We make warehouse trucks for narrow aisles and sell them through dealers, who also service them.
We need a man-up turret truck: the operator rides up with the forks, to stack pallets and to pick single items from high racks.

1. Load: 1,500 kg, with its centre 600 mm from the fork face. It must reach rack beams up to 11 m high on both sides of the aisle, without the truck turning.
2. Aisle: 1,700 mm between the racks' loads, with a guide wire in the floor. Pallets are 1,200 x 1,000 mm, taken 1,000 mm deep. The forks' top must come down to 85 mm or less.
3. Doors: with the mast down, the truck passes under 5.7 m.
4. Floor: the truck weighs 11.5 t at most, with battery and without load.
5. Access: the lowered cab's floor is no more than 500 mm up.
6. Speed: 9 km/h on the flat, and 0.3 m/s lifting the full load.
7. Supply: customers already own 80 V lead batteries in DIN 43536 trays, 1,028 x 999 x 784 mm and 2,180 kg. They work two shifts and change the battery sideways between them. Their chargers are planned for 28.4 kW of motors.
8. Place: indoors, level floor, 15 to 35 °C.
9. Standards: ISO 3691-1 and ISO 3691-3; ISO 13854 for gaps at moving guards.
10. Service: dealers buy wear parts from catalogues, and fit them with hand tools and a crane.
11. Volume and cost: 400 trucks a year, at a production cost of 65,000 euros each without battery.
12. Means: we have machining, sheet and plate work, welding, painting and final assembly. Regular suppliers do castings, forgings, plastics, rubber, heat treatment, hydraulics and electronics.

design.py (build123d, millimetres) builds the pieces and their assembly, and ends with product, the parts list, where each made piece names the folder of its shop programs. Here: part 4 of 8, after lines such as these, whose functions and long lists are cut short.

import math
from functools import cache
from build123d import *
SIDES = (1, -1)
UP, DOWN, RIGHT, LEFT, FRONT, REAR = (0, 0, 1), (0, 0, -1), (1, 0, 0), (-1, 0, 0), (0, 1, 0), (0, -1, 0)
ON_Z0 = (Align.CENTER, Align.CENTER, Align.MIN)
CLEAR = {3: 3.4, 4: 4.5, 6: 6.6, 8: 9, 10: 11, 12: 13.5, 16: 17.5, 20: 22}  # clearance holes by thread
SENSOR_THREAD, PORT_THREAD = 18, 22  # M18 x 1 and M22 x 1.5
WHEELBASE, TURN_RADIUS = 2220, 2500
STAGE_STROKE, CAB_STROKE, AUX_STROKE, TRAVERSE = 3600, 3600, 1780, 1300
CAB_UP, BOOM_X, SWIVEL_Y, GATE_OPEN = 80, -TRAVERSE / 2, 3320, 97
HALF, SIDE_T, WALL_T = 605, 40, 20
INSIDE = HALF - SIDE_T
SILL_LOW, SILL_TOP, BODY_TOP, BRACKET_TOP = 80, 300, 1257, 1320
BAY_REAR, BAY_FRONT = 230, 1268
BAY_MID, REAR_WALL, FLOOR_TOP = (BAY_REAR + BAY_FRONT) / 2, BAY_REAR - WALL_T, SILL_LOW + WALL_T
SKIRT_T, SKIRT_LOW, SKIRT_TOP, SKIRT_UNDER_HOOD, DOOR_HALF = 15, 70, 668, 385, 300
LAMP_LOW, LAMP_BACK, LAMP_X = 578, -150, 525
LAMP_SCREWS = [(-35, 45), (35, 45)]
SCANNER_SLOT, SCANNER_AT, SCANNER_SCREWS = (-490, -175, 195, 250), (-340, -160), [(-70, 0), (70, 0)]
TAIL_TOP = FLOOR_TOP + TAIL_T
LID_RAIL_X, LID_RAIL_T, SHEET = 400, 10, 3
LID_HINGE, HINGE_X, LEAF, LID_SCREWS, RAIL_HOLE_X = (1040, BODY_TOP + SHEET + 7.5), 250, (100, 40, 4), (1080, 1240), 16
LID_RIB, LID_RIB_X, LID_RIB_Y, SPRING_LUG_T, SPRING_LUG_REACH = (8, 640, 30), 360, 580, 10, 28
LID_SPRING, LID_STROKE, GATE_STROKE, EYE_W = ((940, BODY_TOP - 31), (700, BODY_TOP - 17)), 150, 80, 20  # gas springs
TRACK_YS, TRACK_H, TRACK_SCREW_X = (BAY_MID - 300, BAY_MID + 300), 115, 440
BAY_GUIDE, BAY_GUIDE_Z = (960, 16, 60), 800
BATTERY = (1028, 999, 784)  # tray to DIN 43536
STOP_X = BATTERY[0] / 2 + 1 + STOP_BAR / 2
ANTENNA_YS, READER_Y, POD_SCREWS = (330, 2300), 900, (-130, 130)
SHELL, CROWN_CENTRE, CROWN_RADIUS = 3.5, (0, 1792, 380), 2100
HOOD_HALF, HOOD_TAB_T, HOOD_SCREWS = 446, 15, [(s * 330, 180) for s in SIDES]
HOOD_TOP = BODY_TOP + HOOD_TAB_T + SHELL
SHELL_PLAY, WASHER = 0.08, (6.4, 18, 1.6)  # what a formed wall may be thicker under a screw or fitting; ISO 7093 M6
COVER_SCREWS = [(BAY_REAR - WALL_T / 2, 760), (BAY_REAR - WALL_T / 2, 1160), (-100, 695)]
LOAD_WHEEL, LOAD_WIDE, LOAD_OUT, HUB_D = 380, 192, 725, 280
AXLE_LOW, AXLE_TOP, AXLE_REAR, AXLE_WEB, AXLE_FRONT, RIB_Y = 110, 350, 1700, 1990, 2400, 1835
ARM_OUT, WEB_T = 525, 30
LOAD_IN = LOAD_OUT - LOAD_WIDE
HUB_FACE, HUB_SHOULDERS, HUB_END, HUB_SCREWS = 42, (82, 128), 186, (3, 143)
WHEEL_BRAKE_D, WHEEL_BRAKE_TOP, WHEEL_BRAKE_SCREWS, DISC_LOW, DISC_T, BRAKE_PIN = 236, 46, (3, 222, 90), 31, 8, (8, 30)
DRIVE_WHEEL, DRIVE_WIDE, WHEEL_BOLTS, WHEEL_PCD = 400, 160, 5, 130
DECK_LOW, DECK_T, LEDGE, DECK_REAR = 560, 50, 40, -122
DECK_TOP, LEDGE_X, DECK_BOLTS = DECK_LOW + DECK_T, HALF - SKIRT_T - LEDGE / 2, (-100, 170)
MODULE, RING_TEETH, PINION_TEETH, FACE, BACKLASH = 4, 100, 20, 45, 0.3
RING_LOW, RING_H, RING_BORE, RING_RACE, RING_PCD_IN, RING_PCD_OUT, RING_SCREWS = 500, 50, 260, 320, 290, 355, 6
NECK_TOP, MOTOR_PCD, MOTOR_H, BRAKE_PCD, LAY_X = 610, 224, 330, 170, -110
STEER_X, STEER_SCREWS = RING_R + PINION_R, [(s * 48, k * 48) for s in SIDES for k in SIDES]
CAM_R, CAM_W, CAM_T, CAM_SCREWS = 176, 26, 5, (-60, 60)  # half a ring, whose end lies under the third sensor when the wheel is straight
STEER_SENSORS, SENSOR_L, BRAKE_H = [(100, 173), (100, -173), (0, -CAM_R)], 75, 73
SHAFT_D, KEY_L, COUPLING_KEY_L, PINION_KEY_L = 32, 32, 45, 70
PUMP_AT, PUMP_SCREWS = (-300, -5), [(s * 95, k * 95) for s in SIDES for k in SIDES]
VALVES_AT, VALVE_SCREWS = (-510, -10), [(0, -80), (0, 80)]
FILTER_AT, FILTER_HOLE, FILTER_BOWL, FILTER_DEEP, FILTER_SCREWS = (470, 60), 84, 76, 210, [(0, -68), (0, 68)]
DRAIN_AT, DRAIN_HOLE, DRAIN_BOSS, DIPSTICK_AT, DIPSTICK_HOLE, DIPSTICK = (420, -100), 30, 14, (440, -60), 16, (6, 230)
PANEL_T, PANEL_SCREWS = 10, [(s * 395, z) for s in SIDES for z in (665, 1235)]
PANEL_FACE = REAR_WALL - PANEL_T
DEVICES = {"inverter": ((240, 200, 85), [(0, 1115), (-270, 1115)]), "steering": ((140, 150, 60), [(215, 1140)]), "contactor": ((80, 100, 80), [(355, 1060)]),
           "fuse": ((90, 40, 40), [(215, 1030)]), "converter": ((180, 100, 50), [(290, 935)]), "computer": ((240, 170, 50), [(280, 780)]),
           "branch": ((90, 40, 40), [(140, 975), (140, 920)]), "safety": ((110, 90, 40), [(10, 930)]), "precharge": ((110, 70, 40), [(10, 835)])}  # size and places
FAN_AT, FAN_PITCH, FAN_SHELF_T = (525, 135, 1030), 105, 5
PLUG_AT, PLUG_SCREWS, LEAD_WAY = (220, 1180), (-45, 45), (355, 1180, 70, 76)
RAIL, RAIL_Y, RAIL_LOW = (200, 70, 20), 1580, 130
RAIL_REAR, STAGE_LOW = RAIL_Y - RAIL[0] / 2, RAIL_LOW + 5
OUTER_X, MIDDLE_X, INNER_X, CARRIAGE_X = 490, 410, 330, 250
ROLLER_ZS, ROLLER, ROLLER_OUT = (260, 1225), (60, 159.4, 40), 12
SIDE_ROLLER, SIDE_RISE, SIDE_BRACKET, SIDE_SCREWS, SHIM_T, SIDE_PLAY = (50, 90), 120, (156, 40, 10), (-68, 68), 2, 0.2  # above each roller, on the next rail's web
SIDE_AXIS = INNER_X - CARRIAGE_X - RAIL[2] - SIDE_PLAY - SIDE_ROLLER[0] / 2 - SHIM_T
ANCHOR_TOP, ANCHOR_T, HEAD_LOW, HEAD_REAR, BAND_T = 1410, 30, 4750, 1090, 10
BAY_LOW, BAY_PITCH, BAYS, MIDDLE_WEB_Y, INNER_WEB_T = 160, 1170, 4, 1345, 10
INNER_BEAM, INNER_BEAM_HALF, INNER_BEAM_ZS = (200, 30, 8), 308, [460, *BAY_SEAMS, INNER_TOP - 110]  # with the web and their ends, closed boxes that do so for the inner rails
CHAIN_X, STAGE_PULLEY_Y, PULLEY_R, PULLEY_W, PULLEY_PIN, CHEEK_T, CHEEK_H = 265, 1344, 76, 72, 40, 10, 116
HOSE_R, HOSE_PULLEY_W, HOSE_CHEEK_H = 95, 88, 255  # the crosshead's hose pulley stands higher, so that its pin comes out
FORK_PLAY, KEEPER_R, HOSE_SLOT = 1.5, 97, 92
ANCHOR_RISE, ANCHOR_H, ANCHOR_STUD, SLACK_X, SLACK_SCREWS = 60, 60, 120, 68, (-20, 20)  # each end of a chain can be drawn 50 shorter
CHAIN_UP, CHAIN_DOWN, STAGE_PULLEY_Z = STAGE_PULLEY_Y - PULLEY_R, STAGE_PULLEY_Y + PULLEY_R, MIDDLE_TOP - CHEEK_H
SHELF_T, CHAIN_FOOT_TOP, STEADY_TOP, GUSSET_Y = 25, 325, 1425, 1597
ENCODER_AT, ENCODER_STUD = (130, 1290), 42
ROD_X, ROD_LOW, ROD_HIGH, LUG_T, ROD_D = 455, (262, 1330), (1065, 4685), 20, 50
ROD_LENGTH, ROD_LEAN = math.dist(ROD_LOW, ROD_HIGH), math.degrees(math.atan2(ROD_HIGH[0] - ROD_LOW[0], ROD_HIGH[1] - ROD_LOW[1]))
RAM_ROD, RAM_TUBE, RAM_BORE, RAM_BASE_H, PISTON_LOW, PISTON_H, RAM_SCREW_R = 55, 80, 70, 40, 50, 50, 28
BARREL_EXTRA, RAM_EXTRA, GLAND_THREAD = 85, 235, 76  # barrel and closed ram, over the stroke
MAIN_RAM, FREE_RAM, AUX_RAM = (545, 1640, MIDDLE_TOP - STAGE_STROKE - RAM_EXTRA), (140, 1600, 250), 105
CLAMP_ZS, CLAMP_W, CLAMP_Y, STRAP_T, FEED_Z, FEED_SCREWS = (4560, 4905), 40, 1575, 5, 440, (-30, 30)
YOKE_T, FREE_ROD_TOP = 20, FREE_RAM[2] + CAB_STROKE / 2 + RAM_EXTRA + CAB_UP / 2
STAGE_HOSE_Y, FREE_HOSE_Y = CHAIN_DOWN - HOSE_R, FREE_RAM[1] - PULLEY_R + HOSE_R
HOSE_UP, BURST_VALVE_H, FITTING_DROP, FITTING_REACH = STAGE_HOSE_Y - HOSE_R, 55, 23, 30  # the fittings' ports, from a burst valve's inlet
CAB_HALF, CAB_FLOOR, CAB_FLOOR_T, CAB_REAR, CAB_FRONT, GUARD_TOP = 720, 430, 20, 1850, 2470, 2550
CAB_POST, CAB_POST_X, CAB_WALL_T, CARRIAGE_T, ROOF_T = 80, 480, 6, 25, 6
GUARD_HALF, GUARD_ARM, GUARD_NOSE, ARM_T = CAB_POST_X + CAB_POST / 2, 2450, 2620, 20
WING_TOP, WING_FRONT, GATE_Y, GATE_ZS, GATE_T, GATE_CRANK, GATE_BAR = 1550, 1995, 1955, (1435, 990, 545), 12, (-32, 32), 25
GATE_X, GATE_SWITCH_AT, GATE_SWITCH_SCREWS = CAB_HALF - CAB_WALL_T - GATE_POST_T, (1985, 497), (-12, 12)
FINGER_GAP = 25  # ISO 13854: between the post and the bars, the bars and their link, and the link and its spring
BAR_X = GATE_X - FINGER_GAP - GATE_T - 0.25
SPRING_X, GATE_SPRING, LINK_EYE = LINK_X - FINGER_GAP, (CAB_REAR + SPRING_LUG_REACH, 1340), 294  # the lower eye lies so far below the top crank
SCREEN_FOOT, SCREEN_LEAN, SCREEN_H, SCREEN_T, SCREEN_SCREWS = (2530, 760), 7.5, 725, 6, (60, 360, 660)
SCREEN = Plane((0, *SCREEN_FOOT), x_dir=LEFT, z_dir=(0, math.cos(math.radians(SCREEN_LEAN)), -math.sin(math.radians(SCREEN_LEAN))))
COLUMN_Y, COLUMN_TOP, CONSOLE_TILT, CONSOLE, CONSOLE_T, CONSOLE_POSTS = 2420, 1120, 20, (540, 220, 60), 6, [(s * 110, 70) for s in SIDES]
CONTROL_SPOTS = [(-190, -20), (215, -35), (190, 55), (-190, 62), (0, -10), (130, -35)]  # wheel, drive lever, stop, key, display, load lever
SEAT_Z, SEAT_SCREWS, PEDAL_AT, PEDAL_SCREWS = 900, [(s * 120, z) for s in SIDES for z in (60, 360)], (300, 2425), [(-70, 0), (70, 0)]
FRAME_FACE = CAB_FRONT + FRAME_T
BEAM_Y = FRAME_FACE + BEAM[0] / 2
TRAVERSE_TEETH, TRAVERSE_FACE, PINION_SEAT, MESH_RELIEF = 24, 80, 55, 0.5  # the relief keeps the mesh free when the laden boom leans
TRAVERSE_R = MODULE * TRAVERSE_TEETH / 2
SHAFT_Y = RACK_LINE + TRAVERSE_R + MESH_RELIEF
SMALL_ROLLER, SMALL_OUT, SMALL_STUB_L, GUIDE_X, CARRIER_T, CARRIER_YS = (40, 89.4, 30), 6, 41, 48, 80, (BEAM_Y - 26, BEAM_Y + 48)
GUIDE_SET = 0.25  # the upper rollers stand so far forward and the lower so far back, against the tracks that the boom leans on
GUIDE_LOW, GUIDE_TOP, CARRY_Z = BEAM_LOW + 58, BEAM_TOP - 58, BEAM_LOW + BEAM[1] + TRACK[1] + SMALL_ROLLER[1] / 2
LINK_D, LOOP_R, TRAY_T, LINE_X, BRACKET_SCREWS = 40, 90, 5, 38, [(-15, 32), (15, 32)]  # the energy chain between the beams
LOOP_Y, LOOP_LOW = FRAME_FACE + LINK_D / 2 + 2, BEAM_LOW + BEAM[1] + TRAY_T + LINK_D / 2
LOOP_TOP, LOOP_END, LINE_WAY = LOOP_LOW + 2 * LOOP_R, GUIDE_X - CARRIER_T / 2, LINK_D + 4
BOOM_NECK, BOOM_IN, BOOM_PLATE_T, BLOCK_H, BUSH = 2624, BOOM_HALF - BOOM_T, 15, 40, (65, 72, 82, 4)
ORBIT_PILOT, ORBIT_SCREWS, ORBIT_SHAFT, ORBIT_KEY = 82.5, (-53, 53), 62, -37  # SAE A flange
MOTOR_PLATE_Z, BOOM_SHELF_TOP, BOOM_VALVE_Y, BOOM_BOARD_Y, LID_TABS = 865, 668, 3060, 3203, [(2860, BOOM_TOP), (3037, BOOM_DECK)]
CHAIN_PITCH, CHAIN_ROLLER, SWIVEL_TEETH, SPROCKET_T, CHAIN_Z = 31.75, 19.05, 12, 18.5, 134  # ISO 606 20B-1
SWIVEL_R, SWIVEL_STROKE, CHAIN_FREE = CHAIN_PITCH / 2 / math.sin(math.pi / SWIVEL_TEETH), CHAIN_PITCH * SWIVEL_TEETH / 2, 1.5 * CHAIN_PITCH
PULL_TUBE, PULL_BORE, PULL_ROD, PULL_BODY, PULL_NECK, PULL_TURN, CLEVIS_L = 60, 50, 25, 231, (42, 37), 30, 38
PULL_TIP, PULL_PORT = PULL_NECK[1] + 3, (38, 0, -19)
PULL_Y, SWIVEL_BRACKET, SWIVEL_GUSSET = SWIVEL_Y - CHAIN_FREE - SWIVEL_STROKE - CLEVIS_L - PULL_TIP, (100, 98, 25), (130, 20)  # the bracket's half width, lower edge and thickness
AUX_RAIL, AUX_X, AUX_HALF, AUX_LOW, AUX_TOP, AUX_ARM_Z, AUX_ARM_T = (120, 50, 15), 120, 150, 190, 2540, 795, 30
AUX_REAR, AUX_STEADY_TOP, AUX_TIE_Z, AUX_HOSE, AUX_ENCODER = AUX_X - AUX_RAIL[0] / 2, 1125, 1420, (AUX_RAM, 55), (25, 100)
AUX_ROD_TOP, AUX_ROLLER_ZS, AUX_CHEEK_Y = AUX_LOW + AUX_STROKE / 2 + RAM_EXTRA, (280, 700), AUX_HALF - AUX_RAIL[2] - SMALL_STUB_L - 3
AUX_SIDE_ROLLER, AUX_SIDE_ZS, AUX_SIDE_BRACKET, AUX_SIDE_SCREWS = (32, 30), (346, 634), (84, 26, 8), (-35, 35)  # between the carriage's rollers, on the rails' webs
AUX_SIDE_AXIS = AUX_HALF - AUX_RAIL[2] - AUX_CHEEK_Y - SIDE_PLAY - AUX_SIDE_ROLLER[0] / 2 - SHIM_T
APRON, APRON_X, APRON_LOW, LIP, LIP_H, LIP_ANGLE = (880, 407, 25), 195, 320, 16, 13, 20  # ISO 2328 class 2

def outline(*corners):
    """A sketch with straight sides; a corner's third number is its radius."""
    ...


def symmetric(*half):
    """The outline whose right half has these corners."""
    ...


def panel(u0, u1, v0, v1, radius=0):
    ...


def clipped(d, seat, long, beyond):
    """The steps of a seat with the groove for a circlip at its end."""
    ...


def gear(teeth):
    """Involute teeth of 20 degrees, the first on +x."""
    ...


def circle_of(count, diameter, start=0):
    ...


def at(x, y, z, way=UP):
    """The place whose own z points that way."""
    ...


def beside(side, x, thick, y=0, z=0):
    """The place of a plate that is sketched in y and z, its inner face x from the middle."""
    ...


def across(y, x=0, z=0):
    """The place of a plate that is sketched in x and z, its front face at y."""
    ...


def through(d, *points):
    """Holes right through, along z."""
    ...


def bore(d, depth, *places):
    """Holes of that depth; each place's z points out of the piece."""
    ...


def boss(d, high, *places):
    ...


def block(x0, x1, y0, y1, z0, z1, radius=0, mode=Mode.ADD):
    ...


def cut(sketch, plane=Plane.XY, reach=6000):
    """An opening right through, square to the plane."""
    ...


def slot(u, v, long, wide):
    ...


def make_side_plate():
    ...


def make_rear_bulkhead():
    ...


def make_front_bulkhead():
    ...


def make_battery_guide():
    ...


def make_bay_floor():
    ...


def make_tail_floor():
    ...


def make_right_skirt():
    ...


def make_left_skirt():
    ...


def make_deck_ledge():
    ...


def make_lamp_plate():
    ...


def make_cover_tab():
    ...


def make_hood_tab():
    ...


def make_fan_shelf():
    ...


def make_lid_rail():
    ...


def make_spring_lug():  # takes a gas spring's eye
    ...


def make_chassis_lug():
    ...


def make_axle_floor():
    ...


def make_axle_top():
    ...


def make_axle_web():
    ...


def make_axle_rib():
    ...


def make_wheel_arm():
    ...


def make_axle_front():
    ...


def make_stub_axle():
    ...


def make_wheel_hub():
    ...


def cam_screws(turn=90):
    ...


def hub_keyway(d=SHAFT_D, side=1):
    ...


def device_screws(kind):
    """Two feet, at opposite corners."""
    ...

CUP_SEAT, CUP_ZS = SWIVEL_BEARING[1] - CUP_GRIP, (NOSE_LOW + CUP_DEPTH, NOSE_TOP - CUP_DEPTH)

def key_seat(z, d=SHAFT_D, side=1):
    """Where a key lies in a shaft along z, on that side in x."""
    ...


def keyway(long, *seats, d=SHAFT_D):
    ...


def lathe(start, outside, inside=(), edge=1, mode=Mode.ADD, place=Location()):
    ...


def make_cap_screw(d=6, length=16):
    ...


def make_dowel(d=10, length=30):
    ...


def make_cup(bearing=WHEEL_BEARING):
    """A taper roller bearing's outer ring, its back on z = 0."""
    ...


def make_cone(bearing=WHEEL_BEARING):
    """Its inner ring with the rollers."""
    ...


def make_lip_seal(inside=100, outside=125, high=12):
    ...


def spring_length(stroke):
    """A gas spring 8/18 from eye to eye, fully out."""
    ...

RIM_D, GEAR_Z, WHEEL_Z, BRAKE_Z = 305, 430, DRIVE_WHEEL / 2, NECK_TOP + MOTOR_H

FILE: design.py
ON_AXLE, MOTOR_KEYS = at(0, 0, WHEEL_Z, RIGHT), (NECK_TOP - 30, BRAKE_Z + 24)
RING_BOLTS, MOTOR_SCREWS, BRAKE_SCREWS = circle_of(RING_SCREWS, RING_PCD_OUT, 30), circle_of(4, MOTOR_PCD, 45), circle_of(3, BRAKE_PCD, 30)


def make_tyre(outside=LOAD_WHEEL, inside=HUB_D, wide=LOAD_WIDE):
    with BuildPart() as tyre:
        revolve(Plane.XZ * outline((inside / 2, 0), (outside / 2 - 22, 0), (outside / 2, 9, 10), (outside / 2, wide - 9, 10), (outside / 2 - 22, wide), (inside / 2, wide)), Axis.Z)
    return tyre.part


def make_wheel_centre():
    with BuildPart() as centre:
        lathe(-DRIVE_WIDE / 2, [(RIM_D, DRIVE_WIDE)], [(RIM_D - 30, DRIVE_WIDE / 2 - 10), (80, 20), (RIM_D - 30, DRIVE_WIDE / 2 - 10)])
        through(CLEAR[16], *circle_of(WHEEL_BOLTS, WHEEL_PCD))
    return centre.part


def make_wheel_brake():
    """Magnet, armature and counter plate are one unit, whose three sleeves set the air gap; it is centred on the stub axle's shoulder."""
    seat, top = ARM_OUT - LOAD_IN, DISC_LOW + DISC_T + 0.15
    with BuildPart() as brake:
        lathe(seat, [(WHEEL_BRAKE_D, DISC_LOW - 0.15 - seat)], [(100.2, DISC_LOW - 7 - seat), (160, 6.85)], 0.5)
        lathe(top, [(WHEEL_BRAKE_D, WHEEL_BRAKE_TOP - top)], [(176, WHEEL_BRAKE_TOP - top)], 0.5)
        boss(13, DISC_T + 2, *[(u, v, DISC_LOW - 1) for u, v in circle_of(*WHEEL_BRAKE_SCREWS)])
        through(CLEAR[8], *circle_of(*WHEEL_BRAKE_SCREWS))
    return brake.part


def make_brake_disc():
    """Lined on both faces; it floats on the hub's three pins."""
    with BuildPart() as disc:
        lathe(DISC_LOW, [(206, DISC_T)], [(116, DISC_T)], 0.5)
        through(BRAKE_PIN[0] + 0.2, *circle_of(*HUB_SCREWS))
    return disc.part


def grown(start, steps, gap):
    """The room that a turned shape needs with that gap."""
    lengths = [length + gap * sum(1 if not 0 <= j < len(steps) or steps[j][0] < d else -1 for j in (k - 1, k + 1)) for k, (d, length) in enumerate(steps)]
    return dict(start=start - gap, outside=[(d + 2 * gap, length) for (d, _), length in zip(steps, lengths)], edge=0)


GEAR_INPUT = GEAR_Z - 12, [(25, 12), (44, 35), (60, NECK_TOP - GEAR_Z - 50), (50, 13)]
LAYSHAFT = WHEEL_Z + 62, [(36, 34), (30, GEAR_Z - WHEEL_Z - 96), (175, 35)]
GEAR_OUTPUT = -158, [(50, 8), (190, 21.5), (60, 98.5), (160, 20), (80, 20)]


def make_gear_case():
    with BuildPart() as case:
        lathe(RING_LOW - 20, [(390, 20), (RING_BORE - 10, NECK_TOP - RING_LOW)])
        boss(190, 72, (LAY_X, 0, RING_LOW - 90), (0, 0, RING_LOW - 90))
        block(-165, -85, -65, 65, WHEEL_Z, RING_LOW - 85, 15)
        lathe(-165, [(215, 80), (120, 52)], edge=4, place=ON_AXLE)
        for shape, place in ((GEAR_INPUT, Pos()), (LAYSHAFT, Pos(LAY_X, 0)), (GEAR_OUTPUT, ON_AXLE)):
            lathe(**grown(*shape, 0.1), mode=Mode.SUBTRACT, place=place)
        block(LAY_X, 0, -15, 15, GEAR_Z, GEAR_Z + 35, mode=Mode.SUBTRACT)
        block(-140, LAY_X, -12, 12, LAYSHAFT[0], LAYSHAFT[0] + 30, mode=Mode.SUBTRACT)
        bore(50.2, 5, at(0, 0, NECK_TOP))
        bore(12, 18, *[at(u, v, RING_LOW) for u, v in RING_BOLTS])
        bore(10, 25, *[at(u, v, NECK_TOP) for u, v in MOTOR_SCREWS])
    return case.part


def make_gear_input():
    with BuildPart() as pinion:
        lathe(*GEAR_INPUT, edge=0)
        bore(SHAFT_D, 56, at(0, 0, NECK_TOP))
        extrude(Plane.XY.offset(NECK_TOP) * hub_keyway(), -56, mode=Mode.SUBTRACT)
    return pinion.part


def make_layshaft():
    with BuildPart() as shaft:
        lathe(*LAYSHAFT, edge=0)
    return shaft.part


def make_gear_output():
    with BuildPart() as shaft:
        lathe(*GEAR_OUTPUT, edge=0)
        bore(16, 20, *[at(u, v, -10) for u, v in circle_of(WHEEL_BOLTS, WHEEL_PCD)])
    return shaft.part


def ring_race(gap):
    z = RING_LOW + RING_H / 2 + 3
    return Plane.XZ * outline((0, z - 9 - gap), (RING_RACE / 2 - 3, z - 9 - gap), (RING_RACE / 2 + 6 + gap, z), (RING_RACE / 2 - 3, z + 9 + gap), (0, z + 9 + gap))


def make_ring_gear():
    with BuildPart() as outer:
        extrude(Plane.XY.offset(RING_LOW) * gear(RING_TEETH), RING_H)
        through(RING_RACE, (0, 0))
        revolve(ring_race(0.05), Axis.Z, mode=Mode.SUBTRACT)
        through(CLEAR[12], *RING_BOLTS)
        bore(19, 15, *[at(u, v, RING_LOW + RING_H) for u, v in RING_BOLTS])
        bore(6, 12, *[at(u, v, RING_LOW + RING_H) for u, v in cam_screws(0)])
    return outer.part


def make_ring_inner():
    with BuildPart() as inner:
        boss(RING_RACE - 2, RING_H, (0, 0, DECK_LOW - RING_H))
        revolve(ring_race(0), Axis.Z)
        through(RING_BORE, (0, 0))
        bore(12, 25, *[at(u, v, DECK_LOW) for u, v in circle_of(RING_SCREWS, RING_PCD_IN, 30)])
    return inner.part


def finned(d, low, high):
    """A motor's ribbed body."""
    boss(d - 14, high - low, (0, 0, low))
    for k in range(6):
        extrude(Pos(0, 0, low + 25) * Rot(0, 0, 30 * k) * panel(-d / 2, d / 2, -3, 3), high - low - 50, dir=UP)
    boss(d, 25, (0, 0, low), (0, 0, high - 25))


MOTOR_ROTOR = NECK_TOP - 52, [(SHAFT_D, 102), (110, MOTOR_H - 100), (SHAFT_D, 95)]


def make_drive_stator():
    with BuildPart() as stator:
        finned(200, NECK_TOP, BRAKE_Z)
        boss(RING_BORE - 10, 15, (0, 0, NECK_TOP))
        block(-45, 45, -130, -80, BRAKE_Z - 110, BRAKE_Z - 30, 6)  # terminals
        lathe(**grown(*MOTOR_ROTOR, 0.1), mode=Mode.SUBTRACT)
        through(CLEAR[10], *MOTOR_SCREWS)
        bore(8, 20, *[at(u, v, BRAKE_Z) for u, v in BRAKE_SCREWS])
    return stator.part


def make_drive_rotor():
    with BuildPart() as rotor:
        lathe(*MOTOR_ROTOR, edge=0)
        keyway(KEY_L, *map(key_seat, MOTOR_KEYS))
    return rotor.part


BRAKE_ROTOR = 4, [(50, 6), (149, 10), (50, 24)]


def make_motor_brake():
    with BuildPart() as brake:
        lathe(0, [(190, BRAKE_H)], [(44, BRAKE_H)])
        lathe(**grown(*BRAKE_ROTOR, 0.15), mode=Mode.SUBTRACT)
        through(CLEAR[8], *BRAKE_SCREWS)
    return brake.part


def make_brake_rotor():
    with BuildPart() as rotor:
        lathe(*BRAKE_ROTOR, edge=0)
        through(SHAFT_D, (0, 0))
        cut(hub_keyway())
    return rotor.part


STEER_PINION_Z = RING_LOW + 3
STEER_SHAFT = STEER_PINION_Z - 6, [*clipped(SHAFT_D, SHAFT_D - 0.02, FACE, 6)[::-1], (40, DECK_T + 30), (70, 30)]


def make_steering_motor():
    with BuildPart() as case:
        block(-60, 60, -60, 60, DECK_TOP, DECK_TOP + 12, 8)
        lathe(DECK_LOW, [(61.8, DECK_T), (100, 140)])
        finned(116, DECK_TOP + 140, DECK_TOP + 330)
        block(-25, 25, -80, -40, DECK_TOP + 260, DECK_TOP + 310, 5)  # terminals
        lathe(**grown(*STEER_SHAFT, 0.1), mode=Mode.SUBTRACT)
        bore(CLEAR[10], 12, *[at(u, v, DECK_TOP + 12) for u, v in STEER_SCREWS])
    return case.part


def make_steering_shaft():
    with BuildPart() as shaft:
        lathe(*STEER_SHAFT, edge=0)
        keyway(KEY_L, key_seat(STEER_PINION_Z + FACE / 2))
    return shaft.part


def make_sensor():
    with BuildPart() as sensor:
        lathe(0, [(SENSOR_THREAD, SENSOR_L), (12, 12)], edge=0.5)
    return sensor.part


# ---- Bought units: hydraulics ----

def make_pump_unit():
    with BuildPart() as unit:
        block(-110, 110, -110, 110, 0, 15, 10)
        finned(220, 15, 390)
        lathe(-165, [(120, 125), (140, 10), (159.5, 30)])
        block(-45, 45, -140, -90, 270, 350, 6)  # terminals
        through(CLEAR[12], *PUMP_SCREWS)
    return unit.part


def valve_block(wide, long, high, screws, d, coils):
    with BuildPart() as valves:
        block(-wide / 2, wide / 2, -long / 2, long / 2, 0, high, 3)
        for x, y in coils:
            lathe(high, [(34, 45), (16, 10)], place=Pos(x, y))
        through(CLEAR[d], *screws)
        bore(2 * d, high - 12, *[at(u, v, high) for u, v in screws])
    return valves.part


BOOM_VALVE_L, BOOM_VALVE_SCREWS, BOOM_COILS = 170, [(s * 30, s * 76) for s in SIDES], [(s * 21, y) for s in SIDES for y in (-44, 0, 44)]


def make_lift_valves():
    return valve_block(86, 190, 90, VALVE_SCREWS, 8, [(s * 20, y) for s in SIDES for y in (-42, 0, 42)])


def make_boom_valves():
    return valve_block(84, BOOM_VALVE_L, 50, BOOM_VALVE_SCREWS, 6, BOOM_COILS)


def make_feed_block():
    with BuildPart() as elbow:
        block(-20, 20, -42, 42, 0, 12, 4)
        block(-20, 20, -20, 20, 12, 72, 4)
        through(CLEAR[8], *[(0, v) for v in FEED_SCREWS])
    return elbow.part


def make_chain_bracket():
    """The energy chain's end; the lines turn in it and leave through its seat, z = 0."""
    u0, u1, half = LOOP_END - LINE_X, LINE_X - LOOP_END, LINK_D / 2
    with BuildPart() as bracket:
        block(u0, u1, -half - 3, half + 3, 0, LINK_D, 2)
        block(u0, u1, -BRACKET_SCREWS[0][1] - 9, 0, 0, 8, 2)
        block(u0, u1 - 4, -half, half, 0, LINK_D - 2, mode=Mode.SUBTRACT)
        through(CLEAR[6], *[(u, -v) for u, v in BRACKET_SCREWS])
    return bracket.part


def make_filter():
    with BuildPart() as head:
        lathe(-FILTER_DEEP, [(FILTER_BOWL, FILTER_DEEP), (92, 55), (50, 25)], edge=2)
        extrude(slot(0, 0, 40, 160), 10)
        through(CLEAR[8], *FILTER_SCREWS)
    return head.part


ORBIT_ROTOR = -ORBIT_SHAFT, [(SHAFT_D - 0.02, ORBIT_SHAFT + 70), (60, 50)]


def make_orbital_motor():
    with BuildPart() as case:
        extrude(slot(0, 0, 44, 132), 14)
        lathe(-6, [(ORBIT_PILOT, 6), (84, 170), (60, 30)])  # with its valves and encoder
        lathe(**grown(*ORBIT_ROTOR, 0.1), mode=Mode.SUBTRACT)
        through(CLEAR[12], *[(0, v) for v in ORBIT_SCREWS])
    return case.part


def make_orbital_shaft():
    with BuildPart() as shaft:
        lathe(*ORBIT_ROTOR, edge=0)
        keyway(COUPLING_KEY_L, key_seat(ORBIT_KEY))
    return shaft.part


def make_big_sprocket():
    with BuildPart() as wheel:
        with BuildSketch():
            Circle(SWIVEL_R + 7)
            with PolarLocations(SWIVEL_R, SWIVEL_TEETH, 180 / SWIVEL_TEETH):
                Circle(CHAIN_ROLLER / 2 + 0.15, mode=Mode.SUBTRACT)
                Polygon((-2.5, -9.2), (14, -20), (14, 20), (-2.5, 9.2), align=None, mode=Mode.SUBTRACT)
        extrude(amount=SPROCKET_T / 2, both=True)
        boss(84, AUX_LOW - AUX_ARM_T - CHAIN_Z, (0, 0))
        through(66, (0, 0))
    return wheel.part

PULL_FLOOR, PULL_PISTON = 6 - PULL_BODY, 30


def make_swivel_ram():
    """Its shoulder is at z = 0; the port and the stroke sensor lie on +x."""
    with BuildPart() as ram:
        lathe(-PULL_BODY, [(PULL_TUBE, PULL_BODY), PULL_NECK])
        block(PULL_TUBE / 2 - 4, PULL_PORT[0], -11, 11, PULL_FLOOR, -6, 2)
        lathe(PULL_FLOOR, [(PULL_BORE, PULL_PISTON + SWIVEL_STROKE), (PULL_ROD + 0.1, PULL_TIP + 10)], edge=0, mode=Mode.SUBTRACT)
    return ram.part


def make_swivel_rod():
    """Drawn in."""
    with BuildPart() as rod:
        lathe(PULL_FLOOR, [(PULL_BORE - 0.1, PULL_PISTON), (PULL_ROD, PULL_TIP - PULL_FLOOR - PULL_PISTON), (16, 20)], edge=0)
    return rod.part


def make_swivel_chain():
    """The clevis at one end, with its pin along y."""
    with BuildPart() as clevis:
        extrude(Plane.XZ * symmetric((13, 0), (13, CLEVIS_L + 12, 12)), 21.5, both=True)
        block(-13, 13, -14.7, 14.7, CLEVIS_L - 14, 2 * CLEVIS_L, mode=Mode.SUBTRACT)
        boss(10.2, 43, at(0, -21.5, CLEVIS_L, FRONT))
        bore(16, 22, at(0, 0, 0, DOWN))
    return clevis.part


# ---- Bought units: battery, electrics and cab ----

def make_battery():
    wide, long, high = BATTERY
    with BuildPart() as tray:
        block(-wide / 2, wide / 2, -long / 2, long / 2, 0, high, 8)
        block(10 - wide / 2, wide / 2 - 10, 10 - long / 2, long / 2 - 10, high - 50, high, mode=Mode.SUBTRACT)
        with Locations((0, 0, high - 50)), GridLocations(200, 121, 5, 8):
            Box(194, 115, 18, align=ON_Z0)  # 40 cells
            Cylinder(16, 36, align=ON_Z0)
        with Locations((0, 0, high - 32)), GridLocations(200, 121, 4, 8):
            Box(100, 22, 14, align=ON_Z0)  # their links
    return tray.part


def make_roller_track():
    with BuildPart() as track:
        block(-470, 470, -75, 75, 0, 8, 5)
        block(-STOP_X - 25, STOP_X + 25, -40, 40, 0, TRACK_H)
        block(-470, 470, -40, 40, TRACK_H - 12, TRACK_H, mode=Mode.SUBTRACT)
        block(-470, 470, -34, 34, 8, TRACK_H, mode=Mode.SUBTRACT)
        boss(50, 68, *[at(130 * k, -34, TRACK_H - 25, FRONT) for k in range(-3, 4)])
        through(CLEAR[10], *[(s * TRACK_SCREW_X, s * 60) for s in SIDES])
        bore(12, 28, *[at(s * STOP_X, 0, TRACK_H) for s in SIDES])
    return track.part


def housing(wide, long, high, screws, d):
    """A unit on a foot 8 thick, which is bare round its screws."""
    with BuildPart() as unit:
        block(-wide / 2, wide / 2, -long / 2, long / 2, 0, high, 4)
        bore(3 * d, high - 8, *[at(u, v, high) for u, v in screws])
        for u, v in screws:
            block(u - math.copysign(1.6 * d, u), math.copysign(wide, u), v - (math.copysign(1.6 * d, v) if v else long), math.copysign(long, v), 8, high, mode=Mode.SUBTRACT)
        through(CLEAR[d], *screws)
    return unit.part


def terminal_row(kind):
    wide = DEVICES[kind][0][0]
    return (wide / 6, 0, 5) if wide > 100 else (wide / 2.5, 0, 2)


def make_device(kind="inverter"):
    (wide, long, high), _ = DEVICES[kind]
    with BuildPart() as device:
        add(housing(wide, long, high - 14, device_screws(kind), 6))
        with Locations((0, 0, high - 14)), GridLocations(*terminal_row(kind), 1):
            Cylinder(6, 14, align=ON_Z0)  # terminals
    return device.part


def make_plug():
    return housing(114, 70, 45, [(x, 0) for x in PLUG_SCREWS], 6)


def make_pod():
    return housing(300, 80, 30, [(x, 0) for x in POD_SCREWS], 8)


def make_scanner():
    with BuildPart() as scanner:
        add(housing(164, 104, 62, SCANNER_SCREWS, 8))
        lathe(62, [(84, 58), (102, 16)], edge=3)
    return scanner.part


def make_fan():
    with BuildPart() as fan:
        block(-60, 60, -60, 60, 0, 38, 6)
        through(114, (0, 0))
        boss(46, 36, (0, 0))
        for k in range(3):
            extrude(Rot(0, 0, 60 * k + 15) * panel(-58, 58, -3, 3), 4)
        for k in range(7):
            extrude(Rot(0, 0, 360 * k / 7) * Pos(0, 0, 21) * Rot(40, 0, 0) * panel(15, 53, -15, 15), 1.5)
        through(CLEAR[4], *[(s * FAN_PITCH / 2, s * FAN_PITCH / 2) for s in SIDES])
    return fan.part


def make_rear_lamp():
    with BuildPart() as lamp:
        block(-62, 62, -36, 36, 0, 28, 6)
        bore(6, 14, *[at(u, 0, 0, DOWN) for u, _ in LAMP_SCREWS])
    return lamp.part


def make_lamp_lens():
    with BuildPart() as lens:
        block(-56, 56, -26, 26, 28, 50, 8)
        fillet(lens.edges().group_by(Axis.Z)[-1], 6)
    return lens.part


def make_beacon():
    with BuildPart() as beacon:
        lathe(-20, [(12, 20), (66, 22), (52, 44)], edge=0)
        fillet(beacon.edges().sort_by(Axis.Z)[-1], 14)
    return beacon.part


def make_horn():
    with BuildPart() as horn:
        lathe(-PANEL_T, [(8, PANEL_T), (45, 18), (90, 12), (50, 5)], edge=0)
    return horn.part


def make_cab_lamp():
    with BuildPart() as lamp:
        block(-45, 45, -150, 150, -70, 0, 15)
        fillet(lamp.edges().group_by(Axis.Z)[0], 10)
        bore(6, 16, *[at(0, v, 0) for v in POD_SCREWS])
    return lamp.part


def make_mirror():
    with BuildPart() as mirror_head:
        lathe(-18, [(10, 18), (26, 12), (14, 70)], edge=0)
        lathe(-14, [(130, 28)], edge=9, place=at(0, 0, 130, RIGHT))
    return mirror_head.part


def make_wire_encoder():
    with BuildPart() as encoder:
        block(-24, 24, -46, 50, 0, 90, 6)
        boss(10, ENCODER_STUD, (0, 0, -ENCODER_STUD))
    return encoder.part


def make_gate_switch():
    with BuildPart() as switch:
        block(-10, 10, -20, 20, 0, FINGER_GAP + GATE_T, 2)
        through(CLEAR[4], *[(0, v) for v in GATE_SWITCH_SCREWS])
    return switch.part


def make_pedal():
    with BuildPart() as pedal:
        add(housing(164, 80, 12, PEDAL_SCREWS, 6))
        extrude(Plane.YZ * outline((-40, 12), (40, 12), (40, 36, 5), (-40, 18)), 50, both=True)
    return pedal.part


SEAT_HINGE, SEAT_HALF = (45, 0), 200


def make_seat_back():
    """Along x; y points away from the wall and z up, from the hinge's height."""
    with BuildPart() as back:
        extrude(Plane.YZ * outline((0, -60), (80, -60), (80, -35), (10, -35), (10, 480), (0, 480)), SEAT_HALF, both=True)
        for s in SIDES:
            extrude(Plane.YZ.offset(s * (SEAT_HALF + 5)) * outline((0, -60), (80, -60), (80, 35, 25), (0, 35)), 5, both=True)
        boss(16, 2 * SEAT_HALF, at(-SEAT_HALF, *SEAT_HINGE, RIGHT))
        extrude(Plane.YZ * outline((10, 400), (70, 400, 20), (55, 620, 20), (10, 620)), SEAT_HALF, both=True)
        bore(8, 10, *[at(x, 0, z, REAR) for x, z in SEAT_SCREWS])
    return back.part


def make_seat():
    with BuildPart() as squab:
        extrude(Plane.YZ * outline((10, -35, 34.9), (420, -35, 15), (420, 35, 30), (10, 35, 34.9)), SEAT_HALF - 0.3, both=True)
        bore(16.2, 2 * SEAT_HALF, at(SEAT_HALF, *SEAT_HINGE, RIGHT))
    return squab.part


def control(*head):
    """A panel control with its M22 neck."""
    lathe(-22, [(PORT_THREAD, 22), *head], edge=0)


def make_stop_button():
    with BuildPart() as button:
        control((30, 12), (20, 11), (40, 16))
        fillet(button.edges().sort_by(Axis.Z)[-1], 7)
    return button.part


def make_steering_knob():
    with BuildPart() as knob:
        control((40, 8), (104, 22))
        fillet(knob.edges().sort_by(Axis.Z)[-1], 9)
        lathe(30, [(14, 8), (34, 32)], edge=4, place=Pos(0, -30))
    return knob.part


def make_drive_lever():
    with BuildPart() as lever:
        control((56, 10), (30, 16), (14, 20), (38, 75))
        fillet(lever.edges().sort_by(Axis.Z)[-1], 16)
    return lever.part


def make_load_lever():
    with BuildPart() as lever:
        add(make_drive_lever())
        boss(22, 10, at(-5, -14, 100, RIGHT))  # thumb wheel
    return lever.part


def make_key_switch():
    with BuildPart() as switch:
        control((30, 12))
        block(-11, 11, -1.5, 1.5, 12, 40, 1)
    return switch.part


def make_display():
    with BuildPart() as display:
        control((40, 2))
        block(-90, 90, -55, 55, 0, 24, 10)
        block(-72, 72, -40, 44, 23, 24, mode=Mode.SUBTRACT)
    return display.part


# ---- Places ----

def sideways(side, x, y, z):
    """A place whose z points out of the truck on that side."""
    return at(side * x, y, z, (side, 0, 0))


def facing_in(side, x, z):
    """A mast rail's place."""
    return Location((side * x, RAIL_Y, z), (0, 0, 90 * side))


def on_rod(side, z):
    return Location((side * ROD_X, *ROD_LOW), (-ROD_LEAN, 0, 0)) * Pos(0, 0, z)


def gate_angle(side):
    return GATE_OPEN if side > 0 else 0


def gate_crank(side, z):
    """The y and z of a bar's crank pin."""
    crank = Vector(GATE_CRANK).rotate(Axis.Z, gate_angle(side))
    return GATE_Y + crank.X, z + crank.Y


def gate_bar_at(side, z):
    return CAB * beside(side, BAR_X, GATE_T, GATE_Y, z) * Rot(0, 0, gate_angle(side))


def gas_spring(side, x, foot, head, origin=Location()):
    """The places of a gas spring's tube and rod, and of the two screws whose shoulders start at x and point into the truck."""
    way = Vector(0, head[0] - foot[0], head[1] - foot[1])
    eyes = [origin * Plane((side * (x - EYE_W / 2 - 0.25), *spot), x_dir=way, z_dir=RIGHT).location for spot in (foot, head)]
    return *eyes, *[origin * at(side * x, *spot, (-side, 0, 0)) for spot in (foot, head)]


def lid_opening():
    """The angle at which the lid's gas springs are fully out."""
    foot, head = (Vector(spot) - Vector(LID_HINGE) for spot in LID_SPRING)
    return math.degrees(math.acos((foot.length**2 + head.length**2 - spring_length(LID_STROKE) ** 2) / (2 * foot.length * head.length))) - foot.get_angle(head)


def fork_half(wide):
    """From a pulley's middle to the outside of its cheeks."""
    return (wide + FORK_PLAY) / 2 + CHEEK_T


CAB = Pos(0, 0, CAB_UP)
BOOM, AUX = Pos(BOOM_X, 0, CAB_UP), Pos(BOOM_X, SWIVEL_Y, CAB_UP)
DESK = CAB * Location((0, COLUMN_Y, COLUMN_TOP), (CONSOLE_TILT, 0, 0))
DESK_TOP = CONSOLE_T + CONSOLE[2] + SHELL + SHELL_PLAY
SEAT = CAB * Pos(0, CAB_REAR + CAB_WALL_T, SEAT_Z)
WHEELS = [sideways(s, LOAD_IN, WHEELBASE, LOAD_WHEEL / 2) for s in SIDES]
STEERING = Location((STEER_X, 0, 0), (0, 0, 180 / PINION_TEETH))
TRAVERSE_SHAFT = BOOM * Location((0, SHAFT_Y, 0), (0, 0, 180 / TRAVERSE_TEETH - math.degrees(BOOM_X / TRAVERSE_R)))
ORBIT_MOTOR, ORBIT_AXLE = BOOM * Pos(0, SHAFT_Y, MOTOR_PLATE_Z + BOOM_PLATE_T), TRAVERSE_SHAFT * Pos(0, 0, MOTOR_PLATE_Z + BOOM_PLATE_T)
PULLS, PULL_OUTS = [BOOM * at(s * SWIVEL_R, PULL_Y, CHAIN_Z, FRONT) for s in SIDES], (0, SWIVEL_STROKE)
PULL_RAMS = [p * Rot(0, 0, -90 - s * PULL_TURN) for p, s in zip(PULLS, SIDES)]  # their ports lean toward the boom's floor
PULL_RODS = [p * Pos(0, 0, out) for p, out in zip(PULLS, PULL_OUTS)]
WHEEL_BEARINGS = [wheel * at(0, 0, z, way) for wheel in WHEELS for z, way in zip(HUB_SHOULDERS, (DOWN, UP))]
SWIVEL_BEARINGS = [AUX * at(0, 0, z, way) for z, way in zip(CUP_ZS, (DOWN, UP))]
STUBS = [sideways(s, x, RAIL_Y, z + up) for x, up in ((MIDDLE_X, 0), (INNER_X, 0), (CARRIAGE_X, CAB_UP)) for s in SIDES for z in ROLLER_ZS]
SIDE_SEATS = [p * Pos(0, SIDE_RISE, SHIM_T) for p in STUBS]
SIDE_ROLLERS = [p * at(0, 0, SIDE_AXIS, RIGHT) for p in SIDE_SEATS]
SMALL_STUBS = [BOOM * at(s * GUIDE_X, BEAM_Y + way[2] * GUIDE_SET, z, way) for s in SIDES for z, way in ((GUIDE_LOW, DOWN), (GUIDE_TOP, UP))]
SMALL_STUBS += [AUX * at(AUX_X, s * AUX_CHEEK_Y, z, (0, s, 0)) for s in SIDES for z in AUX_ROLLER_ZS]
AUX_SIDE_SEATS = [AUX * at(AUX_X, s * (AUX_CHEEK_Y + SHIM_T), z, (0, s, 0)) for s in SIDES for z in AUX_SIDE_ZS]
AUX_SIDE_ROLLERS = [p * at(0, 0, AUX_SIDE_AXIS, RIGHT) for p in AUX_SIDE_SEATS]
ROLLERS, SMALL_ROLLERS = [p * Pos(0, 0, ROLLER_OUT) for p in STUBS], [p * Pos(0, 0, SMALL_OUT) for p in SMALL_STUBS]
SMALL_ROLLERS += [BOOM * at(s * GUIDE_X, CARRIER_YS[1], CARRY_Z, FRONT) for s in SIDES]
# Five rams: each with its base, its stroke and how far it is out
RAMS = [(Pos(s * MAIN_RAM[0], *MAIN_RAM[1:]), STAGE_STROKE, 0) for s in SIDES] + [(Pos(s * FREE_RAM[0], *FREE_RAM[1:]), CAB_STROKE / 2, CAB_UP / 2) for s in SIDES] + [(AUX * Pos(AUX_RAM, 0, AUX_LOW), AUX_STROKE / 2, 0)]
BASES, GLANDS = [base for base, _, _ in RAMS], [base * Pos(0, 0, RAM_BASE_H + stroke + BARREL_EXTRA) for base, stroke, _ in RAMS]
FITTINGS = [base * Pos(0, 0, -BURST_VALVE_H) for base in BASES[2:4]]
COLLARS = [p * Rot(0, 0, turn) for p, turn in zip(GLANDS, (0, 180, 180, 0, -90))]  # turned so that their bleed screws are free
PISTONS, ROD_TOPS = [base * Pos(0, 0, PISTON_LOW + out) for base, _, out in RAMS], [base * Pos(0, 0, stroke + RAM_EXTRA + out) for base, stroke, out in RAMS]
# Five chain pulleys and two for hoses: the middle of each, its z along the pin and its y away from what carries it
FREE_PULLEY_Z, FREE_HOSE_Z, AUX_PULLEY_Z = FREE_ROD_TOP + YOKE_T + CHEEK_H, FREE_ROD_TOP + YOKE_T + HOSE_CHEEK_H, AUX_ROD_TOP + YOKE_T + CHEEK_H
PULLEYS = [sideways(s, CHAIN_X, STAGE_PULLEY_Y, STAGE_PULLEY_Z) * Rot(0, 0, 180) for s in SIDES] + [at(s * FREE_RAM[0], FREE_RAM[1], FREE_PULLEY_Z, (-s, 0, 0)) for s in SIDES] + [AUX * at(AUX_RAM, 0, AUX_PULLEY_Z, REAR)]
HOSE_PULLEYS = [at(0, STAGE_HOSE_Y, STAGE_PULLEY_Z, RIGHT) * Rot(0, 0, 180), at(0, FREE_HOSE_Y, FREE_HOSE_Z, RIGHT)]
KEEPERS = [Pos(0, 0, KEEPER_R) * p for p in PULLEYS]
# Ten chain anchors: the top of the plate that each stands on, and its thickness
ANCHORS = [(Pos(s * x, y, z), thick) for x, y, z, thick in ((CHAIN_X, CHAIN_UP, ANCHOR_TOP, ANCHOR_T), (CHAIN_X, CHAIN_DOWN, CHAIN_FOOT_TOP, SHELF_T), (FREE_RAM[0], FREE_RAM[1] - PULLEY_R, STEADY_TOP, SHELF_T),
                                                            (FREE_RAM[0], FREE_RAM[1] + PULLEY_R, CAB_FLOOR + CAB_UP, SHELF_T)) for s in SIDES]
ANCHORS += [(AUX * Location((AUX_RAM - k * PULLEY_R, 0, z), (0, 0, 90)), SHELF_T) for k, z in ((1, AUX_STEADY_TOP), (-1, APRON_LOW))]
SLACK_SWITCHES = [ANCHORS[k][0] * Rot(0, 0, 180 * (k % 2)) * Pos(-SLACK_X, 0) for k in (0, 1, 4, 5, 8)]  # at each chain's standing end
ENCODERS = [(Pos(*ENCODER_AT, ANCHOR_TOP), ANCHOR_T), (AUX * Pos(*AUX_ENCODER, AUX_STEADY_TOP), SHELF_T), (Pos(0, FREE_RAM[1], STEADY_TOP), SHELF_T)]
CHAIN_BRACKETS = [CAB * Plane((LINE_X, FRAME_FACE, LOOP_LOW), x_dir=RIGHT, z_dir=FRONT).location, BOOM * Plane((LINE_X, CARRIER_YS[0], LOOP_TOP), x_dir=RIGHT, z_dir=REAR).location]
LID_SPRINGS = [gas_spring(s, LID_RIB_X, *LID_SPRING) for s in SIDES]
GATE_SPRINGS = [gas_spring(s, SPRING_X, GATE_SPRING, gate_crank(s, GATE_ZS[0] - LINK_EYE), CAB) for s in SIDES]
HINGES = [Pos(s * HINGE_X, *LID_HINGE) for s in SIDES]
BOARDS = [DESK * Pos(0, 0, CONSOLE_T), BOOM * Location((0, BOOM_BOARD_Y, BOOM_SHELF_TOP), (0, 0, 90))]
PODS = [at(0, ANTENNA_YS[0], SILL_LOW, DOWN), at(0, ANTENNA_YS[1], AXLE_LOW - WALL_T, DOWN), at(0, READER_Y, SILL_LOW, DOWN)]
LAMPS = [at(s * LAMP_X, LAMP_BACK, LAMP_LOW + LAMP_SCREWS[0][1], REAR) for s in SIDES]
CONTROLS = [DESK * Pos(*spot, DESK_TOP) for spot in CONTROL_SPOTS]
GATE_SWITCHES = [CAB * at(s * GATE_X, *GATE_SWITCH_AT, (-s, 0, 0)) for s in SIDES]
INNER_BEAMS = [Plane((0, RAIL_REAR - INNER_WEB_T - INNER_BEAM[1], z), x_dir=UP, z_dir=LEFT).location for z in INNER_BEAM_ZS]
GATE_PIVOTS = [CAB * at(s * GATE_X, GATE_Y, z, (-s, 0, 0)) for s in SIDES for z in GATE_ZS]
LINK_PIVOTS = [CAB * at(s * BAR_X, *gate_crank(s, z), (-s, 0, 0)) for s in SIDES for z in GATE_ZS]
DRAIN = at(*DRAIN_AT, TAIL_TOP, DOWN)
# Where screws clamp plastic, each on a large washer
HOOD_SEATS, CONSOLE_SEATS = [Pos(*spot, HOOD_TOP) for spot in HOOD_SCREWS], [DESK * Pos(*spot, DESK_TOP) for spot in CONSOLE_POSTS]
COVER_SEATS = [sideways(s, HALF + SHELL_PLAY, y, z) for s in SIDES for y, z in COVER_SCREWS]
SCREEN_SEATS = [CAB * SCREEN.location * Pos(s * (CAB_HALF - ARM_T / 2), up, SCREEN_T) for s in SIDES for up in SCREEN_SCREWS]
SENSORS = [Pos(x, y, RING_LOW + RING_H + up) for (x, y), up in zip(STEER_SENSORS, (3, 3, CAM_T + 2))]
SENSOR_NUTS = [Pos(x, y, DECK_TOP) for x, y in STEER_SENSORS]
ROD_PINS = [(s, ROD_X + half, *spot) for s in SIDES for half, spot in ((ROD_D / 2, ROD_LOW), (30, ROD_HIGH))]


def on_panel(kind, which=0):
    x, z = DEVICES[kind][1][which]
    return at(x, PANEL_FACE, z, REAR)


if __name__ == "__main__":
    def each(piece, places):
        return [place * piece for place in places]

    def spots(points, z, origin=Location()):
        return [origin * Pos(x, y, z) for x, y in points]

    def along(places, z):
        return [place * Pos(0, 0, z) for place in places]

    def cheeks(pulleys, wide, high=CHEEK_H):
        return [pulley * Pos(0, -high, z) for pulley in pulleys for z in (-fork_half(wide), fork_half(wide) - CHEEK_T)]

    assembly = Compound(children=[
        *each(make_side_plate(), [beside(s, INSIDE, SIDE_T) for s in SIDES]),  # Side plate
        across(BAY_REAR) * make_rear_bulkhead(),  # Rear bulkhead-1
        across(BAY_FRONT + WALL_T) * make_front_bulkhead(),  # Front bulkhead-1
        *each(make_battery_guide(), [Pos(0, y, BAY_GUIDE_Z) for y in (BAY_REAR + BAY_GUIDE[1] / 2, BAY_FRONT - BAY_GUIDE[1] / 2)]),  # Battery guide
        Pos(0, 0, SILL_LOW) * make_bay_floor(),  # Bay floor-1
        Pos(0, 0, FLOOR_TOP) * make_tail_floor(),  # Tail floor-1
        Pos() * make_right_skirt(),  # Right skirt-1
        Pos() * make_left_skirt(),  # Left skirt-1
        *each(make_deck_ledge(), [Pos(s * LEDGE_X, 0, DECK_LOW - LEDGE) for s in SIDES]),  # Deck ledge
        *each(make_lamp_plate(), [across(LAMP_BACK + FAN_SHELF_T, s * LAMP_X, LAMP_LOW) for s in SIDES]),  # Lamp plate
        *each(make_cover_tab(), [beside(s, HALF - SHELL - BAND_T, BAND_T) for s in SIDES]),  # Cover tab
        *each(make_hood_tab(), spots(HOOD_SCREWS, BODY_TOP)),  # Hood tab
        *each(make_fan_shelf(), [Pos(s * FAN_AT[0], *FAN_AT[1:]) for s in SIDES]),  # Fan shelf
        *each(make_lid_rail(), [Location((s * LID_RAIL_X, BAY_MID, BODY_TOP - LID_RAIL_T * (s > 0)), (0, 90 - 90 * s, 0)) for s in SIDES]),  # Lid rail
        *each(make_spring_lug(), [beside(s, LID_RIB_X, SPRING_LUG_T, *LID_SPRING[0]) * Rot(0, 0, -90) for s in SIDES] + [CAB * beside(s, SPRING_X, SPRING_LUG_T, *GATE_SPRING) for s in SIDES]),  # Spring lug
        *each(make_chassis_lug(), [beside(s, ROD_X - LUG_T / 2, LUG_T) for s in SIDES]),  # Chassis lug
        Pos(0, 0, AXLE_LOW - WALL_T) * make_axle_floor(),  # Axle floor-1
        *each(make_axle_top(), [Location((0, 0, AXLE_TOP + WALL_T * (s < 0)), (0, 90 - 90 * s, 0)) for s in SIDES]),  # Axle top
        across(AXLE_WEB + WEB_T) * make_axle_web(),  # Axle web-1
        across(AXLE_FRONT) * make_axle_front(),  # Axle front-1
        *each(make_axle_rib(), [Pos(s * HALF, RIB_Y) * Rot(0, 0, 90 - 90 * s) * across(SKIRT_T / 2) for s in SIDES]),  # Axle rib
        *each(make_wheel_arm(), [beside(s, ARM_OUT - SIDE_T, SIDE_T, WHEELBASE, LOAD_WHEEL / 2) for s in SIDES]),  # Wheel arm
        *each(make_stub_axle(), WHEELS),  # Stub axle
        *each(make_dowel(*BRAKE_PIN), [p for wheel in WHEELS for p in spots(circle_of(*HUB_SCREWS), DISC_LOW - 1, wheel)]),  # Brake pin
        *each(make_wheel_hub(), WHEELS),  # Wheel hub
        *each(make_tyre(), WHEELS),  # Load tyre
        *each(make_cup(), WHEEL_BEARINGS),  # Wheel bearing cup
        *each(make_cone(), WHEEL_BEARINGS),  # Wheel bearing cone
        *each(make_lip_seal(), [wheel * Pos(0, 0, HUB_FACE + 1) for wheel in WHEELS]),  # Hub seal
        *each(make_wheel_brake(), WHEELS),  # Wheel brake magnet
        *each(make_brake_disc(), WHEELS),  # Wheel brake disc
        *each(make_cap_screw(8, 70), [p for wheel in WHEELS for p in spots(circle_of(*WHEEL_BRAKE_SCREWS), WHEEL_BRAKE_TOP, wheel)]),  # Wheel brake screw
